We supply parts to firms that build their own camera drones, and several of them want a bare frame for a first-person-view quadcopter with 7-inch propellers. They add the motors, boards, camera, battery and wiring. It's the 300 mm size, motor to motor across both diagonals, and we'd make 3,000 a year. Aim for 140 g bare. It has to fit a 300 x 250 x 60 mm tray, with at least 10 mm between neighbouring propellers and 8 mm between any propeller and the body.

Each motor pulls up to 20 N and turns at up to 22,000 rpm. It's 33 mm across, bolts on with M3 screws in a 16 x 19 mm cross, and needs 7 mm clear for its shaft end. No arm should bend more than 2 mm at full throttle. Payload is 0.85 kg: a 700 g battery up to 40 mm thick and a 150 g action camera. Take-off mass is 1.4 kg. The board stack is up to 40 mm square and 25 mm high, on M3 holes at 30.5 or 20 mm square, and the video transmitter has holes at 20 mm square. The pilot's camera is 28 mm wide, held by M2 screws in its sides, and must tilt from level to 45 degrees.

These fly outdoors over grass and gravel, and they crash. A pilot must be able to change a broken arm in the field, with the boards left in and the body left together. One hex key should fit every screw of ours. On flat ground, everything but what it stands on should be at least 6 mm up. We have CNC mills and routers, lathes, laser cutting, press brakes, printing and anodising in house, with outside firms for moulding, casting, stamping, die cutting and standard hardware. We neither stock nor cut fibre laminates.

---

**What the frame must survive**

Four motors at 20 N give 80 N on a 1.4 kg aircraft. The 0.85 kg payload takes its share: 80 x 0.85 / 1.4 = 49 N on its seat. Each arm is a cantilever with 20 N at its end. 22,000 rpm is 367 shakes a second, so every screw gets thread lock. Crashes load the arms in plan as well as upward.

**Decisions**

1. **Motor positions: diagonals 39.5° from the cross axis.** On a 300 mm diagonal, 178 mm propellers touch fore and aft below about 36°. A true X at 45° just fits the tray, but leaves only 4 mm between a propeller and the nose of the body. At 39.5° the motors stand 231.5 mm apart across and 190.8 mm fore and aft. Propellers clear each other by 13 mm and the nose by 10 mm.

2. **Battery on top.** Slung below, a 40 mm pack needs feet at least as tall, and with arms, decks and board bay the bare frame is then 79 mm high, against a limit of 60. On top, the bare frame is 51 mm high.

3. **Four separate arms under one deck.** A one-piece X is simple, but a broken arm then means stripping the whole aircraft. Arms held between two plates work too, but the second plate adds mass. I clamp each root up against the main plate with two M3 screws, 16 mm apart.
   - The plate's edge is 116 mm from the motor and 3.8 mm outboard of the screws, so thrust pries 20 x 116 / 3.8 = 610 N on the pair.
   - At 0.7 N m each screw holds about 0.7 / (0.2 x 0.003) = 1,170 N, or 2,300 N for the pair.
   - Each root ends in a square corner, 0.2 mm from its neighbours. In a crash the roots butt, so the screws don't take the whole blow.

4. **Sheet: 7075-T6 aluminium, black anodised.** Carbon laminate would suit best: at the same sizes the frame would come close to 140 g. We can't cut it. 6061 is as stiff as 7075 but yields at about half the stress, which matters in crashes.

5. **Arms 4.5 mm thick, shank 12 to 14 mm wide.** Taking 13 mm as the mean, I = 13 x 4.5³ / 12 = 99 mm⁴. Over 120 mm to the screws, the arm bends 20 x 120³ / (3 x 72,000 x 99) = 1.6 mm. At 3 mm thick it would bend 5.5 mm. Stress where the shank meets the root is 20 x 108 / (13.8 x 4.5² / 6) = 46 MPa, against a yield of about 500.

6. **Motor pad 35 mm across.** Its lobes stand 1 mm outside the motor, to take knocks first. Four radial slots accept screws 16 to 20 mm apart, which covers the 16 x 19 cross. The centre hole is 8.2 mm.

7. **Arm change with the boards in.** A board screw on the 30.5 mm pattern comes up through the arm root. A 3.4 mm notch passes its shank and leads into a 10.2 mm window. With the two clamp screws out and that board screw slackened, the arm slides outward about 7 mm until the window is over the head, then drops off. Screws on the 20 mm pattern have their heads inside the window already.

8. **Main plate 2.5 mm.** Wings spread over the arm roots. Two arms on one side bend the plate with 2 x 20 x 100 = 4,000 N mm. Over the 55 mm between the wing ends, less four holes, that is about 96 MPa on average, and more right beside the holes. Four press nuts take the inner arm screws and four the board stack; a ninth sits at the centre. Steel threads suit joints that are opened often, where 2.5 mm of tapped aluminium would give only five turns.

9. **Decks 30 mm apart on eight standoffs.** The stack needs 25 mm above nuts that stand 2 mm high, so the stock 30 mm standoff fits. The middle four also take the outer arm screws, which saves four nuts. Between them the bay is 44.7 mm long.

10. **Top plate 2 mm.** With 49 N midway between standoffs 50 mm apart, and 20 mm of plate beside a window, stress is (49 x 50 / 4) / (20 x 2² / 6) = 46 MPa. The nose is forked so that the lens can look up.

11. **Camera between two 1.5 mm plates, 28.5 mm apart.** Tabs locate them in both decks. Their shoulders stand 0.05 mm over the standoffs, so the top screws clamp them and they need no brackets. Curved slots lock the tilt.

12. **Pad and feet.** A 2 mm EPDM pad holds the pack above the 1.65 mm screw heads and stops it sliding. Foam feet 10 mm high stick under the arms.

**Wiring room**

The frame has no wires of its own. Motor wires lie along the arms under tape, the battery lead drops through a 13.5 mm window in the top plate, and slots at the tail take cable ties.

**Making**

- Arms and decks: drilled and routed from sheet, holes first and outline last. Camera plates: routed from sheet with one small cutter. Stamping fails on the webs: 2.3 mm in the 4.5 mm arm, 1.3 mm in the 2.5 mm main plate. Routing asks for inside radii: 1.6 mm in windows, and dog bones at the ends of tab slots.
- One arm outline serves all four corners, with two arms turned over. Router hours for 3,000 frames a year are not yet worked out.
- Pad and feet: die-cut from adhesive-backed sheet.
- Bought: eight M3 x 30 standoffs, nine press nuts, sixteen M3 x 8 and four M3 x 12 button-head screws to ISO 7380.

**Assembly**

1. Press the nine nuts into the main plate from above.
2. Lay the arms under it and start the four short screws.
3. Fit the standoffs: long screws through the arms into the middle four, short ones into the end four.
4. Measure between neighbouring motor pads, since the 3.2 mm holes let an arm swing slightly, then tighten to 0.7 N m.
5. Stand the camera plates in their slots, lower the top plate over their tabs and fit its eight screws.
6. Degrease, then stick on the pad and feet.

**Check against the brief**

- Diagonals 300 mm: met.
- Tray: met, 266 x 226 x 51 mm in 300 x 250 x 60 mm.
- Mass 140 g: **missed**, about 221 g. Arms 128, main plate 34, top plate 20, camera plates 6, standoffs 11, screws and nuts 17, pad and feet 5. The excess is 6% of take-off mass. Arms and hardware alone come to 156 g, so thinning the decks can't cure it. To come close to 140 g, the arms, decks and camera plates must be bought ready-cut in carbon laminate before release; that costs more, and arm bending and the press nuts' grip must then be worked out afresh. The model still has these parts in aluminium.
- Propeller gaps: met, 13 mm against 10 mm and 10 mm against 8 mm.
- Arm bending: 1.6 mm for the arm alone, against 2 mm. By itself the main plate adds 100 x 4,000 x 15 / (72,000 x 55 x 2.5³ / 12) = 1.2 mm to the motor's rise. That makes 2.8 mm, **missed** unless the standoffs and top plate stiffen it enough, which must be calculated before release. Otherwise the main plate must be thicker. The whole is to be tested.
- Motor fit: met, 35 mm pad for 33 mm, 8.2 mm hole for 7 mm, slots for 16 x 19 mm.
- Payload: met by calculation for steady load, 46 MPa in the top plate and 96 MPa in the main plate against about 500. Fatigue beside the holes is still to be worked out. The action camera has no mount of its own and is strapped on with the battery.
- Boards: met, 44.7 mm long for 40 mm and 28 mm high above the nuts for 25 mm, with both hole patterns and the transmitter's.
- Camera: width met, 28 mm in 28.5 mm. The slots allow 45°, but a case with corners more than 12 mm from the pivot can touch a nose standoff, and beyond 15 mm a deck. Buyers must give their case sizes; larger ones need the nose standoffs or decks moved. To be tested with each camera.
- Arm change: met, two screws out and at most one board screw slackened.
- One key: met, 2 mm throughout.
- Ground clearance: 8.35 mm under the screw heads, less the foam's sinking. Met if the foam sinks under 2.3 mm, to be tested; if not, taller feet.
- Vibration at 22,000 rpm: to be tested, after finding the arm's natural frequency.
- Crashes: not shown. Buyers must name an impact speed, to size and test the arms and roots.

Two more weak spots: a hard crash can leave an arm bent but whole, so pilots should check for it. And the 0.05 mm nip on the camera plates depends on standoffs of true length, so their order must state a length tolerance.

design.py (build123d, millimetres) builds the pieces and their assembly, and ends with product, the parts list, where each made piece names the folder of its shop programs. Its other words: bodies: what moves as one, the first standing still; joins: how the copies of a body hold; order: each copy with the way it comes from, and how far; carries: the load of its use; yearly: how many are made in a year; spec: the ratings, loads, sizes and flows of such a product; tools: tool points with their payload; tolerances: datums, sizes and fits that matter, by piece.

FILE: design.py
"""7-inch FPV quadcopter frame, 300 mm, as it is sold: bare, with seats for motors, boards, camera and battery.

The nose points to -y, the aircraft's left to +x. The four arms meet over the origin.
"""
import math

from build123d import *


SHEET = "aluminium 7075-T6"
PAD_RUBBER = "rubber EPDM"
FOOT_FOAM = "foam"

# Sheets and levels
ARM_T = 4.5
MAIN_T = 2.5
TOP_T = 2
CAMERA_T = 1.5
PAD_T = 2
FOOT_H = 10
DECK_GAP = 30
ARM_Z = FOOT_H
MAIN_Z = ARM_Z + ARM_T
DECK_Z = MAIN_Z + MAIN_T
TOP_Z = DECK_Z + DECK_GAP
PAD_Z = TOP_Z + TOP_T

# M3 hardware; button heads to ISO 7380
M3 = 3
M3_PITCH = 0.5
M3_CLEAR = 3.2
HEAD_D, HEAD_H, HEAD_RIM, HEAD_FLAT, HEAD_CROWN_R = 5.7, 1.65, 0.3, 2.6, 3
KEY_AF, KEY_DEPTH = 2, 1.1
SHORT_SCREW_L, LONG_SCREW_L = 8, 12
NUT_D, NUT_H = 5.6, 2
NUT_HOLE_D, NUT_SHANK_L = 4.25, 2.2  # only the knurl bites, which spares the webs; the whole flange bears on a square mouth
NUT_SHANK_D = 4.28  # the mean of a straight knurl, whose crests of 4.5 broach their own grooves in the plate
LEAD_IN = 0.3

# Standoffs: the standard knurled M3 x 30 of FPV frames
STANDOFF_D = 5.3  # over the knurl
KNURL_TEETH, KNURL_ROWS, KNURL_DEPTH = 18, 12, 0.05
STANDOFF_X = 15.25
NOSE_Y, MIDDLE_Y, TAIL_Y = -71, 25, 62
THREAD_DEPTH = 7.5
TAP_DRILL_D, TAP_DRILL_DEPTH, DRILL_POINT = 2.5, 9.5, 118

# Board mounts
STACK_PITCH = 30.5  # the standard 30.5 x 30.5 M3 flight controller pattern
MINI_PITCH = 20  # the standard 20 x 20 pattern, in the middle bay and for the video transmitter
TRANSMITTER_Y = 43

# Arm: motor pad, about the motor's axis
WHEELBASE = 300
MOTOR_ANGLE = 39.5  # of the diagonal, from the cross axis
SHANK_ANGLE = 41.3
GUARD_D = 35
TIP_LOBE_ANGLE = 22
SIDE_LOBE_FROM, SIDE_LOBE_TO = 43, 83
GUARD_NOTCH_R, GUARD_NOTCH_ANGLE = 12.8, 32
GUARD_SHOULDER = (0.5, 13.8)
GUARD_CHEEK = (-9, 12.4)
NECK = (-17.5, 6)
LOBE_R, NOTCH_R, CHEEK_R, NECK_R = 1.5, 2, 8, 5
SHAFT_HOLE_D = 8.2
MOTOR_PITCH_MIN, MOTOR_PITCH_MAX = 16, 20  # takes the standard 16 x 19 M3 motor cross

# Arm: root, about the frame's centre
ARM_NUT = (21, 10)
ROOT_PLAY = 0.2  # between neighbouring roots, which butt in a crash
ROOT_SEAM_X, ROOT_SEAM_Y = 17.3, 15.6
ROOT_EAR, ROOT_EAR_R = (14.8, 30.2), 4
ROOT_VALLEY, ROOT_VALLEY_R = (21, 27.2), 4
ROOT_FLARE, ROOT_FLARE_R = (29.8, 29.6), 6
ROOT_CORNER_R = 1
ROOT_WINDOW, ROOT_WINDOW_AT = 10.2, 8.7
ROOT_NOTCH_W, ROOT_NOTCH_BLEND_R = 3.4, 1.5

# Main plate
BODY_HALF = 18.25
BODY_NOSE_Y, BODY_TAIL_Y = -74.5, 65
NOSE_R, TAIL_R, BLEND_R = 4, 3, 2
CHIN_MOUTH, CHIN_FLOOR, CHIN_DEPTH = 14, 10, 1.8
WING_FROM_Y = 27.5
WING_TIP, WING_R = (26, 8), 4.5
WAIST_X, WAIST_R = 18.3, 2.5
NOSE_WINDOW, NOSE_WINDOW_Y = 14, -48
TAIL_WINDOW = 12
WINDOW_R = 1.6

# Top plate
TOP_HALF = 16.75
TOP_FRONT_HALF = 17.9
TOP_STEP_Y = -21
FORK_OUTER, FORK_TIP_INNER, FORK_ROOT_INNER = 19.5, 11, 10.3
FORK_TIP_Y, FORK_STEP_Y, FORK_ROOT_Y = -75, -58, -54.5
FORK_TIP_R, FORK_ROOT_R = 4, 4.5
STEP_RUN = 2.5
EAR_FLAT = 4
STRAP_STOP_FLAT = 1.6
TAIL_EAR_Y = 56
TOP_WINDOW = 13.5
TOP_WINDOW_YS = (-38, -7, 12.25, 38)
TIE_SLOT_L, TIE_SLOT_W, TIE_SLOT_X, TIE_SLOT_YS = 5.2, 2.4, 5, (50, 57)

# Camera plates, for a standard 28 mm camera or a 19 mm one with spacers
CAMERA_ROOM = 28.5
CAMERA_X = (CAMERA_ROOM + CAMERA_T) / 2
CAMERA_Y = -53.5
CAMERA_L = 28
CAMERA_NIP = 0.05  # the shoulders stand so much over the standoffs, so that the top screws clamp the plates between the decks
TAB_L, TAB_PITCH = 6, 16.5
TAB_PLAY = 0.2  # in all, along the slot and across it, with room for thick sheet and the anodising
TAB_SLOT_L, TAB_SLOT_W = TAB_L + TAB_PLAY, CAMERA_T + TAB_PLAY
DOG_BONE_L, DOG_BONE_W = 2.8, 1.6  # the cutter runs across each end of a slot, and leaves that end flat for the tab
RELIEF_D = 1.7
STRAP_NOTCH_DEPTH, STRAP_NOTCH_R = 3, 1
PIVOT_AHEAD, PIVOT_D = 2.5, 3
M2_CLEAR = 2.2  # for M2 camera screws, to ISO 273 fine
SECOND_PIVOT_AHEAD, SECOND_PIVOT_D = 3.4, M2_CLEAR
TILT_SLOT_W = M2_CLEAR
INNER_SLOT_R, INNER_SLOT_FROM, INNER_SLOT_SWEEP = 6.3, 92, 68
OUTER_SLOT_R, OUTER_SLOT_FROM, OUTER_SLOT_SWEEP = 9.5, 145, 90

# Battery pad
PAD_HALF = 16.25
PAD_FRONT_Y, PAD_REAR_Y = -18.5, 64.5
PAD_SCREW_ROOM = 8
PAD_WINDOW = 14.5
PAD_LONG_WINDOW_L = 29
PAD_NICK_W, PAD_NICK_REACH = 3.5, 2.5  # runs diagonally out of a corner of the middle window
PAD_CORNER_R = 0.8

# Feet
FOOT_FROM_MOTOR = 68
FOOT_L, FOOT_W = 22, 10
FOOT_WAIST, FOOT_WAIST_L, FOOT_END_L = 7, 9, 5.3
FOOT_R = 1.2


def polar(radius, angle):
    return radius * math.cos(math.radians(angle)), radius * math.sin(math.radians(angle))


def both_sides(x, *ys):
    return [(side * x, y) for y in ys for side in (1, -1)]


def square(pitch, y=0):
    return both_sides(pitch / 2, y - pitch / 2, y + pitch / 2)


def symmetric(corners):
    """All corners (x, y, radius) of an outline, from those on one side of the centre line."""
    return [*corners, *[(-x, y, r) for x, y, r in reversed(corners)]]


def round_corners(sketch, corners):
    """Rounds the sketch's corner at each (x, y) by its radius."""
    for x, y, radius in corners:
        if radius:
            fillet(sketch.vertices().sort_by_distance((x, y, 0))[0], radius)


def rounded_outline(corners):
    with BuildSketch() as outline:
        with BuildLine():
            Polyline([(x, y) for x, y, _ in corners], close=True)
        make_face()
        round_corners(outline, corners)
    return outline.sketch


def tab_slots(places):
    """Close slots for the camera plates' tabs, along Y, with a dog bone at each end."""
    with BuildSketch() as slots:
        with Locations(places):
            Rectangle(TAB_SLOT_W, TAB_SLOT_L - DOG_BONE_W)
            with GridLocations(0, TAB_SLOT_L - DOG_BONE_W, 1, 2):
                SlotOverall(DOG_BONE_L, DOG_BONE_W)
    return slots.sketch


# Hole patterns that several pieces share
END_STANDOFFS = both_sides(STANDOFF_X, NOSE_Y, TAIL_Y)
MIDDLE_STANDOFFS = both_sides(STANDOFF_X, -MIDDLE_Y, MIDDLE_Y)
STANDOFFS = END_STANDOFFS + MIDDLE_STANDOFFS
ARM_NUTS = both_sides(ARM_NUT[0], -ARM_NUT[1], ARM_NUT[1])
PRESS_NUTS = [*ARM_NUTS, *square(STACK_PITCH), (0, 0)]
MOTOR_X, MOTOR_Y = polar(WHEELBASE / 2, MOTOR_ANGLE)
MOTORS = both_sides(MOTOR_X, -MOTOR_Y, MOTOR_Y)

# The rear left arm in the frame, and the frame's plan as that arm sees it
ARM_SEAT = Location((MOTOR_X, MOTOR_Y, 0), SHANK_ANGLE)
ROOT_PLANE = Plane(ARM_SEAT.inverse())


def make_arm():
    """One outline for all four corners: two arms are fitted turned over. X runs out along the shank."""
    rim = GUARD_D / 2
    side_lobe_back, side_lobe_front = polar(rim, SIDE_LOBE_TO), polar(rim, SIDE_LOBE_FROM)
    notch, tip_lobe = polar(GUARD_NOTCH_R, GUARD_NOTCH_ANGLE), polar(rim, TIP_LOBE_ANGLE)
    guard = [(*NECK, NECK_R), (*GUARD_CHEEK, CHEEK_R), (*GUARD_SHOULDER, NOTCH_R), (*side_lobe_back, LOBE_R),
             (*side_lobe_front, LOBE_R), (*notch, NOTCH_R), (*tip_lobe, LOBE_R)]
    seam = ROOT_PLAY / 2
    root = [(*ROOT_FLARE, ROOT_FLARE_R), (*ROOT_VALLEY, ROOT_VALLEY_R), (*ROOT_EAR, ROOT_EAR_R),
            (seam, ROOT_SEAM_Y, ROOT_CORNER_R), (seam, seam, 0), (ROOT_SEAM_X, seam, ROOT_CORNER_R)]
    root = [(*tuple(ROOT_PLANE.from_local_coords((x, y)))[:2], r) for x, y, r in root]
    with BuildPart() as arm:
        with BuildSketch() as blank:
            with BuildLine():
                Polyline(NECK, GUARD_CHEEK, GUARD_SHOULDER, side_lobe_back)
                RadiusArc(side_lobe_back, side_lobe_front, rim)
                Polyline(side_lobe_front, notch, tip_lobe)
                mirror(about=Plane.XZ)
                CenterArc((0, 0), rim, -TIP_LOBE_ANGLE, 2 * TIP_LOBE_ANGLE)
                Polyline(NECK, *[(x, y) for x, y, _ in root], (NECK[0], -NECK[1]))
            make_face()
            round_corners(blank, guard + [(x, -y, r) for x, y, r in guard] + root)
        extrude(amount=ARM_T)
        # Motor seat
        with BuildSketch():
            Circle(SHAFT_HOLE_D / 2)
            with PolarLocations((MOTOR_PITCH_MIN + MOTOR_PITCH_MAX) / 4, 4, start_angle=45):
                SlotCenterToCenter((MOTOR_PITCH_MAX - MOTOR_PITCH_MIN) / 2, M3_CLEAR)
        extrude(amount=ARM_T, mode=Mode.SUBTRACT)
        # The window clears a board screw's head and its notch the shank, so with that screw slackened the arm draws off
        with BuildSketch(ROOT_PLANE) as window:
            with Locations((ROOT_WINDOW_AT, ROOT_WINDOW_AT)):
                RectangleRounded(ROOT_WINDOW, ROOT_WINDOW, WINDOW_R)
            with Locations(((STACK_PITCH + MINI_PITCH) / 4,) * 2):
                SlotCenterToCenter((STACK_PITCH - MINI_PITCH) / math.sqrt(2), ROOT_NOTCH_W, rotation=45)
            wall = ROOT_WINDOW_AT + ROOT_WINDOW / 2
            mouth = wall - ROOT_NOTCH_W / math.sqrt(2)
            round_corners(window, [(wall, mouth, ROOT_NOTCH_BLEND_R), (mouth, wall, ROOT_NOTCH_BLEND_R)])
        extrude(amount=ARM_T, mode=Mode.SUBTRACT)
        # Two clamp screws, and a quarter of the hole under the centre nut
        with Locations(ROOT_PLANE.offset(ARM_T)):
            with Locations(ARM_NUT, (STANDOFF_X, MIDDLE_Y), (0, 0)):
                Hole(M3_CLEAR / 2)
    return arm.part


def make_main_plate():
    """The lower deck. Its wings lie on the arm roots and carry the nuts that clamp them."""
    wing_x, wing_y = WING_TIP
    side = [(CHIN_FLOOR / 2, BODY_NOSE_Y + CHIN_DEPTH, BLEND_R), (CHIN_MOUTH / 2, BODY_NOSE_Y, BLEND_R),
            (BODY_HALF, BODY_NOSE_Y, NOSE_R), (BODY_HALF, -WING_FROM_Y, BLEND_R), (wing_x, -wing_y, WING_R),
            (WAIST_X, 0, WAIST_R), (wing_x, wing_y, WING_R), (BODY_HALF, WING_FROM_Y, BLEND_R),
            (BODY_HALF, BODY_TAIL_Y, TAIL_R)]
    with BuildPart() as plate:
        extrude(rounded_outline(symmetric(side)), amount=MAIN_T, dir=(0, 0, 1))
        with BuildSketch():
            with Locations((0, NOSE_WINDOW_Y)):
                RectangleRounded(NOSE_WINDOW, NOSE_WINDOW, WINDOW_R)
            with Locations((0, TRANSMITTER_Y)):
                RectangleRounded(TAIL_WINDOW, TAIL_WINDOW, WINDOW_R)
        extrude(amount=MAIN_T, mode=Mode.SUBTRACT)
        extrude(tab_slots(both_sides(CAMERA_X, CAMERA_Y)), amount=MAIN_T, mode=Mode.SUBTRACT)
        with Locations(Plane.XY.offset(MAIN_T)):
            with Locations(STANDOFFS + square(MINI_PITCH) + square(MINI_PITCH, TRANSMITTER_Y)):
                Hole(M3_CLEAR / 2)
            with Locations(PRESS_NUTS):
                Hole(NUT_HOLE_D / 2)
    return plate.part


def make_top_plate():
    """The upper deck, forked at the nose so that the camera can look up."""

    def ear(y, flat):
        """A bulge of the edge: round a screw, or as a stop for the battery straps."""
        return [(TOP_HALF, y - flat / 2 - STEP_RUN, BLEND_R), (BODY_HALF, y - flat / 2, BLEND_R),
                (BODY_HALF, y + flat / 2, BLEND_R), (TOP_HALF, y + flat / 2 + STEP_RUN, BLEND_R)]

    side = [(FORK_ROOT_INNER, FORK_ROOT_Y, FORK_ROOT_R), (FORK_TIP_INNER, FORK_TIP_Y, FORK_TIP_R),
            (FORK_OUTER, FORK_TIP_Y, FORK_TIP_R), (FORK_OUTER, FORK_STEP_Y - STEP_RUN, BLEND_R),
            (TOP_FRONT_HALF, FORK_STEP_Y, BLEND_R), (BODY_HALF, TOP_STEP_Y - STEP_RUN, BLEND_R),
            (TOP_HALF, TOP_STEP_Y, BLEND_R), *ear(0, STRAP_STOP_FLAT), *ear(MIDDLE_Y, EAR_FLAT),
            (TOP_HALF, TAIL_EAR_Y - STEP_RUN, BLEND_R), (BODY_HALF, TAIL_EAR_Y, BLEND_R), (BODY_HALF, BODY_TAIL_Y, TAIL_R)]
    with BuildPart() as plate:
        extrude(rounded_outline(symmetric(side)), amount=TOP_T, dir=(0, 0, 1))
        with BuildSketch():
            with Locations([(0, y) for y in TOP_WINDOW_YS]):
                RectangleRounded(TOP_WINDOW, TOP_WINDOW, WINDOW_R)
            with Locations(both_sides(TIE_SLOT_X, *TIE_SLOT_YS)):
                SlotOverall(TIE_SLOT_L, TIE_SLOT_W, rotation=90)
        extrude(amount=TOP_T, mode=Mode.SUBTRACT)
        extrude(tab_slots(both_sides(CAMERA_X, CAMERA_Y - TAB_PITCH / 2, CAMERA_Y + TAB_PITCH / 2)), amount=TOP_T, mode=Mode.SUBTRACT)
        with Locations(Plane.XY.offset(TOP_T)):
            with Locations(STANDOFFS):
                Hole(M3_CLEAR / 2)
    return plate.part


def make_camera_plate():
    """X points forward and Y up from the main plate's face."""
    shoulder, tab_top, notch = DECK_GAP + CAMERA_NIP, DECK_GAP + TOP_T, DECK_GAP - STRAP_NOTCH_DEPTH
    tab_in, tab_out = (TAB_PITCH - TAB_L) / 2, (TAB_PITCH + TAB_L) / 2
    side = [(TAB_L / 2, -MAIN_T, 0), (TAB_L / 2, 0, 0), (CAMERA_L / 2, 0, 0), (CAMERA_L / 2, shoulder, 0),
            (tab_out, shoulder, 0), (tab_out, tab_top, 0), (tab_in, tab_top, 0), (tab_in, notch, STRAP_NOTCH_R)]
    with BuildPart() as plate:
        extrude(rounded_outline(symmetric(side)), amount=CAMERA_T, dir=(0, 0, 1))
        # Lead-ins at the ends of the tabs
        upright = plate.edges().filter_by(Axis.Z).group_by(Axis.Y)
        chamfer(upright[0] + upright[-1], LEAD_IN)
        # Reliefs beside the tabs let the shoulders seat
        with BuildSketch():
            with Locations(both_sides((TAB_L + RELIEF_D) / 2, 0) + both_sides(tab_out + RELIEF_D / 2, shoulder)):
                Circle(RELIEF_D / 2)
        extrude(amount=CAMERA_T, mode=Mode.SUBTRACT)
        # Pivot holes, and slots for the screws that lock the camera's tilt
        pivot = (PIVOT_AHEAD, DECK_GAP / 2)
        with BuildSketch():
            for start in (INNER_SLOT_FROM, INNER_SLOT_FROM + 180):
                SlotArc(CenterArc(pivot, INNER_SLOT_R, start, INNER_SLOT_SWEEP, mode=Mode.PRIVATE), TILT_SLOT_W)
            SlotArc(CenterArc(pivot, OUTER_SLOT_R, OUTER_SLOT_FROM, OUTER_SLOT_SWEEP, mode=Mode.PRIVATE), TILT_SLOT_W)
            with Locations(pivot):
                Circle(PIVOT_D / 2)
                with Locations((SECOND_PIVOT_AHEAD, 0)):
                    Circle(SECOND_PIVOT_D / 2)
        extrude(amount=CAMERA_T, mode=Mode.SUBTRACT)
    return plate.part


def knurled_bar(diameter, length):
    """A round bar along Z under a diamond knurl, which runs out at both ends: each diamond is a low four-sided point."""
    across, along = 2 * KNURL_TEETH, 2 * KNURL_ROWS

    def node(i, j):
        crest = (i + j) % 2 == 0 and 0 < j < along
        return (*polar(diameter / 2 - (0 if crest else KNURL_DEPTH), 360 * i / across), length * j / along)

    flanks = [[node(i, j), node(i + side, j), node(i, j + way)] for j in range(along + 1) for i in range(j % 2, across, 2)
              for side in (1, -1) for way in (1, -1) if 0 <= j + way <= along]
    ends = [[node(i, j) for i in range(across)] for j in (0, along)]
    return Solid(Shell([Face(Wire.make_polygon(corners)) for corners in flanks + ends]))


def make_standoff():
    """A knurled pillar between the decks, tapped M3 at both ends."""
    core = TAP_DRILL_D / 2
    point = TAP_DRILL_DEPTH + core / math.tan(math.radians(DRILL_POINT / 2))
    bore = [(0, 0), (M3 / 2 + LEAD_IN / 2, 0), (M3 / 2, LEAD_IN / 2), (M3 / 2, THREAD_DEPTH), (core, THREAD_DEPTH),
            (core, TAP_DRILL_DEPTH), (0, point)]
    with BuildPart() as standoff:
        add(knurled_bar(STANDOFF_D, DECK_GAP))
        with BuildSketch(Plane.XZ):
            Polygon(*bore, align=None)
            mirror(about=Plane.XZ.offset(-DECK_GAP / 2))
        revolve(axis=Axis.Z, mode=Mode.SUBTRACT)
    return standoff.part


def make_battery_pad():
    """Self-adhesive non-slip rubber, cut clear of the screw heads and the top plate's windows."""
    with BuildPart() as pad:
        with BuildSketch() as blank:
            with Locations((0, PAD_FRONT_Y)):
                Rectangle(2 * PAD_HALF, PAD_REAR_Y - PAD_FRONT_Y, align=(Align.CENTER, Align.MIN))
            with Locations(both_sides(STANDOFF_X, MIDDLE_Y)):
                Circle(PAD_SCREW_ROOM / 2, mode=Mode.SUBTRACT)
            with Locations(both_sides(STANDOFF_X + PAD_SCREW_ROOM / 2, TAIL_Y + PAD_SCREW_ROOM / 2)):
                RectangleRounded(2 * PAD_SCREW_ROOM, 2 * PAD_SCREW_ROOM, PAD_SCREW_ROOM / 2, mode=Mode.SUBTRACT)
            fillet(blank.vertices().filter_by(lambda v: abs(v.X) > PAD_HALF - 0.01 or v.Y > PAD_REAR_Y - 0.01), PAD_CORNER_R)
            _, front, middle, rear = TOP_WINDOW_YS
            with Locations((0, front), (0, middle)):
                RectangleRounded(PAD_WINDOW, PAD_WINDOW, WINDOW_R, mode=Mode.SUBTRACT)
            with Locations((0, rear + (PAD_LONG_WINDOW_L - PAD_WINDOW) / 2)):
                RectangleRounded(PAD_WINDOW, PAD_LONG_WINDOW_L, WINDOW_R, mode=Mode.SUBTRACT)
            with Locations((WINDOW_R - PAD_WINDOW / 2, middle + PAD_WINDOW / 2 - WINDOW_R)):
                SlotCenterToCenter(2 * PAD_NICK_REACH, PAD_NICK_W, rotation=135, mode=Mode.SUBTRACT)
        extrude(amount=PAD_T)
    return pad.part


def make_foot():
    """A self-adhesive dog bone of dense foam. Y runs along the arm."""
    end = [(FOOT_WAIST / 2, FOOT_WAIST_L / 2, FOOT_R), (FOOT_W / 2, FOOT_L / 2 - FOOT_END_L, FOOT_R), (FOOT_W / 2, FOOT_L / 2, FOOT_R)]
    side = [(x, -y, r) for x, y, r in reversed(end)] + end
    with BuildPart() as foot:
        extrude(rounded_outline(symmetric(side)), amount=FOOT_H, dir=(0, 0, 1))
    return foot.part


def make_press_nut():
    """The flange stands on z = 0; the knurled shank goes down into the plate."""
    with BuildPart() as nut:
        Cylinder(NUT_D / 2, NUT_H, align=(Align.CENTER, Align.CENTER, Align.MIN))
        Cylinder(NUT_SHANK_D / 2, NUT_SHANK_L, align=(Align.CENTER, Align.CENTER, Align.MAX))
        rims = nut.edges().filter_by(GeomType.CIRCLE).group_by(Axis.Z)
        chamfer(rims[0] + rims[-1], LEAD_IN)
        with Locations((0, 0, NUT_H)):
            CounterSinkHole(M3 / 2, M3 / 2 + LEAD_IN, counter_sink_angle=90)
    return nut.part


def make_screw(length):
    """ISO 7380 M3: the head bears on z = 0 and the shank points down."""
    with BuildPart() as screw:
        with BuildSketch(Plane.XZ):
            with BuildLine():
                Polyline((HEAD_FLAT / 2, HEAD_H), (0, HEAD_H), (0, -length), (M3 / 2 - LEAD_IN, -length),
                         (M3 / 2, LEAD_IN - length), (M3 / 2, 0), (HEAD_D / 2, 0), (HEAD_D / 2, HEAD_RIM))
                RadiusArc((HEAD_FLAT / 2, HEAD_H), (HEAD_D / 2, HEAD_RIM), HEAD_CROWN_R)
            make_face()
        revolve(axis=Axis.Z)
        with BuildSketch(Plane.XY.offset(HEAD_H)):
            RegularPolygon(KEY_AF / 2, 6, major_radius=False)
        extrude(amount=-KEY_DEPTH, mode=Mode.SUBTRACT)
    return screw.part


if __name__ == "__main__":
    arm, camera_plate, standoff, foot = make_arm(), make_camera_plate(), make_standoff(), make_foot()
    nut, short_screw, long_screw = make_press_nut(), make_screw(SHORT_SCREW_L), make_screw(LONG_SCREW_L)
    from_below = Rot(180, 0, 0)
    # Front left, front right, rear left, rear right
    corners = [turn * ARM_SEAT for turn in (Rot(180, 0, 0), Rot(0, 0, 180), Rot(0, 0, 0), Rot(0, 180, 0))]
    upright = Plane(origin=(CAMERA_T / 2, 0, 0), x_dir=(0, -1, 0), z_dir=(-1, 0, 0)).location
    assembly = Compound(children=[
        Pos(0, 0, MAIN_Z) * make_main_plate(),  # Main plate-1
        *[Pos(0, 0, ARM_Z + ARM_T / 2) * corner * Pos(0, 0, -ARM_T / 2) * arm for corner in corners],  # Arm
        *[Pos(x, y, DECK_Z) * nut for x, y in PRESS_NUTS],  # Press nut
        *[Pos(x, y, DECK_Z) * standoff for x, y in STANDOFFS],  # Standoff
        *[Pos(x, y, DECK_Z) * upright * camera_plate for x, y in both_sides(CAMERA_X, CAMERA_Y)],  # Camera plate
        Pos(0, 0, TOP_Z) * make_top_plate(),  # Top plate-1
        Pos(0, 0, PAD_Z) * make_battery_pad(),  # Battery pad-1
        *[Pos(0, 0, FOOT_H / 2) * corner * Location((-FOOT_FROM_MOTOR, 0, -FOOT_H / 2), 90) * foot for corner in corners],  # Foot
        *[Pos(x, y, ARM_Z) * from_below * short_screw for x, y in ARM_NUTS],  # Short arm screw, thread lock
        *[Pos(x, y, ARM_Z) * from_below * long_screw for x, y in MIDDLE_STANDOFFS],  # Long arm screw, thread lock
        *[Pos(x, y, MAIN_Z) * from_below * short_screw for x, y in END_STANDOFFS],  # Bottom screw, thread lock
        *[Pos(x, y, PAD_Z) * short_screw for x, y in STANDOFFS],  # Top screw, thread lock
    ])


def copies(piece, count):
    return [f"{piece}-{n}" for n in range(1, count + 1)]


def m3_thread(z_from, z_to):
    return {"male": False, "d": M3, "pitch": M3_PITCH, "from": [0, 0, z_from], "to": [0, 0, z_to]}


BLACK_SHEET = {"material": SHEET, "finish": "#262628 anodised aluminium"}
GOLD_STEEL = {"material": "steel", "finish": "gold"}  # gold-coloured; tightened to 0.7 N m with removable thread lock
UP, DOWN = [0, 0, 1], [0, 0, -1]
PAYLOAD_KG = 0.85
TAKE_OFF_KG = 1.4  # with that payload, motors and boards
MOTOR_THRUST = 20  # newtons, a 2807 motor with a 7-inch propeller at full throttle

# The frame is sold bare and is one rigid body: the buyer brings the motors, boards, camera, battery and wiring,
# so it has no joint, drive, supply rail or cable of its own.
product = {
    "name": "7-inch FPV quadcopter frame",
    "yearly": 3000,
    "pieces": {
        "Arm": {"folder": "arm", **BLACK_SHEET},
        "Main plate": {"folder": "main_plate", **BLACK_SHEET},
        "Top plate": {"folder": "top_plate", **BLACK_SHEET},
        "Camera plate": {"folder": "camera_plate", **BLACK_SHEET},
        "Standoff": {"bought": f"knurled aluminium standoff M3 x {DECK_GAP}, female-female, outside {STANDOFF_D}, anodised",
                     "material": "aluminium 6061-T6", "finish": "#f59414 anodised aluminium", "grams": 1.4,
                     "threads": [m3_thread(0, THREAD_DEPTH), m3_thread(DECK_GAP, DECK_GAP - THREAD_DEPTH)]},
        "Battery pad": {"folder": "battery_pad", "material": PAD_RUBBER, "finish": "#151618 rubber"},
        "Foot": {"folder": "foot", "material": FOOT_FOAM, "finish": "black foam"},
        "Press nut": {"bought": "knurled broaching press nut M3, hardened steel, nickel-plated", "material": "steel", "finish": "#e2e2de nickel",
                      "grams": 0.3, "threads": [m3_thread(NUT_H, -NUT_SHANK_L)]},
        "Short arm screw, thread lock": {"bought": f"ISO7380 M3x{SHORT_SCREW_L}", **GOLD_STEEL},
        "Long arm screw, thread lock": {"bought": f"ISO7380 M3x{LONG_SCREW_L}", **GOLD_STEEL},
        "Bottom screw, thread lock": {"bought": f"ISO7380 M3x{SHORT_SCREW_L}", **GOLD_STEEL},
        "Top screw, thread lock": {"bought": f"ISO7380 M3x{SHORT_SCREW_L}", **GOLD_STEEL},
    },
    "bodies": {"frame": ["Main plate-1"]},
    "joins": [
        *[[nut, "Main plate-1", "press"] for nut in copies("Press nut", len(PRESS_NUTS))],
        # Feet and pad stick by the acrylic tape on their sheet, which is not drawn
        *[[foot, arm, "glue"] for foot, arm in zip(copies("Foot", 4), copies("Arm", 4))],
        ["Battery pad-1", "Top plate-1", "glue"],
    ],
    "order": [
        {"put": ["Main plate-1"]},
        {"put": copies("Press nut", len(PRESS_NUTS)), "from": UP, "travel": 10},
        *[{"put": [arm], "from": DOWN, "travel": 10} for arm in copies("Arm", 4)],
        {"put": copies("Short arm screw, thread lock", 4), "from": DOWN, "travel": 15},
        {"put": copies("Standoff", 8), "from": UP, "travel": 10},
        {"put": copies("Long arm screw, thread lock", 4), "from": DOWN, "travel": 20},
        {"put": copies("Bottom screw, thread lock", 4), "from": DOWN, "travel": 15},
        {"put": copies("Camera plate", 2), "from": UP, "travel": 35},
        {"put": ["Top plate-1"], "from": UP, "travel": 15},
        {"put": copies("Top screw, thread lock", 8), "from": UP, "travel": 15},
        {"put": ["Battery pad-1"], "from": UP, "travel": 10},
        {"put": copies("Foot", 4), "from": DOWN, "travel": 10},
    ],
    "tolerances": {
        "Main plate": {"general": "ISO 2768-mK",
                       "features": [{"at": [x, y, MAIN_T / 2], "d": NUT_HOLE_D, "position": 0.15} for x, y in PRESS_NUTS]},
        # The shoulders set the nip, and are finished in one pass with the lower edge
        "Camera plate": {"general": "ISO 2768-fH", "datums": [[CAMERA_L / 4, 0, CAMERA_T / 2]],
                         "features": [{"at": [x, y, CAMERA_T / 2], "place": 0.02}
                                      for x, y in both_sides(CAMERA_L / 2 - LEAD_IN, DECK_GAP + CAMERA_NIP)]},
    },
    "tools": [{"on": "Battery pad-1", "at": [0, MIDDLE_Y, PAD_Z + PAD_T], "payload_kg": PAYLOAD_KG}],
    # At full throttle the payload takes its share of all four motors' thrust
    "carries": [{"on": ["Battery pad-1"], "newtons": round(len(MOTORS) * MOTOR_THRUST * PAYLOAD_KG / TAKE_OFF_KG)}],
    "spec": {
        "grams": 140,
        "size": [round(2 * MOTOR_X + GUARD_D), round(2 * MOTOR_Y + GUARD_D), PAD_Z + PAD_T],
        "use": "vehicle, outdoor",
        "rpm": 22000,  # of the buyer's motors, which shake it
        "mates": [["Main plate-1", f"holes {STACK_PITCH}"], ["Main plate-1", f"holes {MINI_PITCH}"]],
        "loads": [{"on": arm, "newtons": MOTOR_THRUST, "way": UP, "at": [x, y, MAIN_Z]} for arm, (x, y) in zip(copies("Arm", 4), MOTORS)],
    },
}
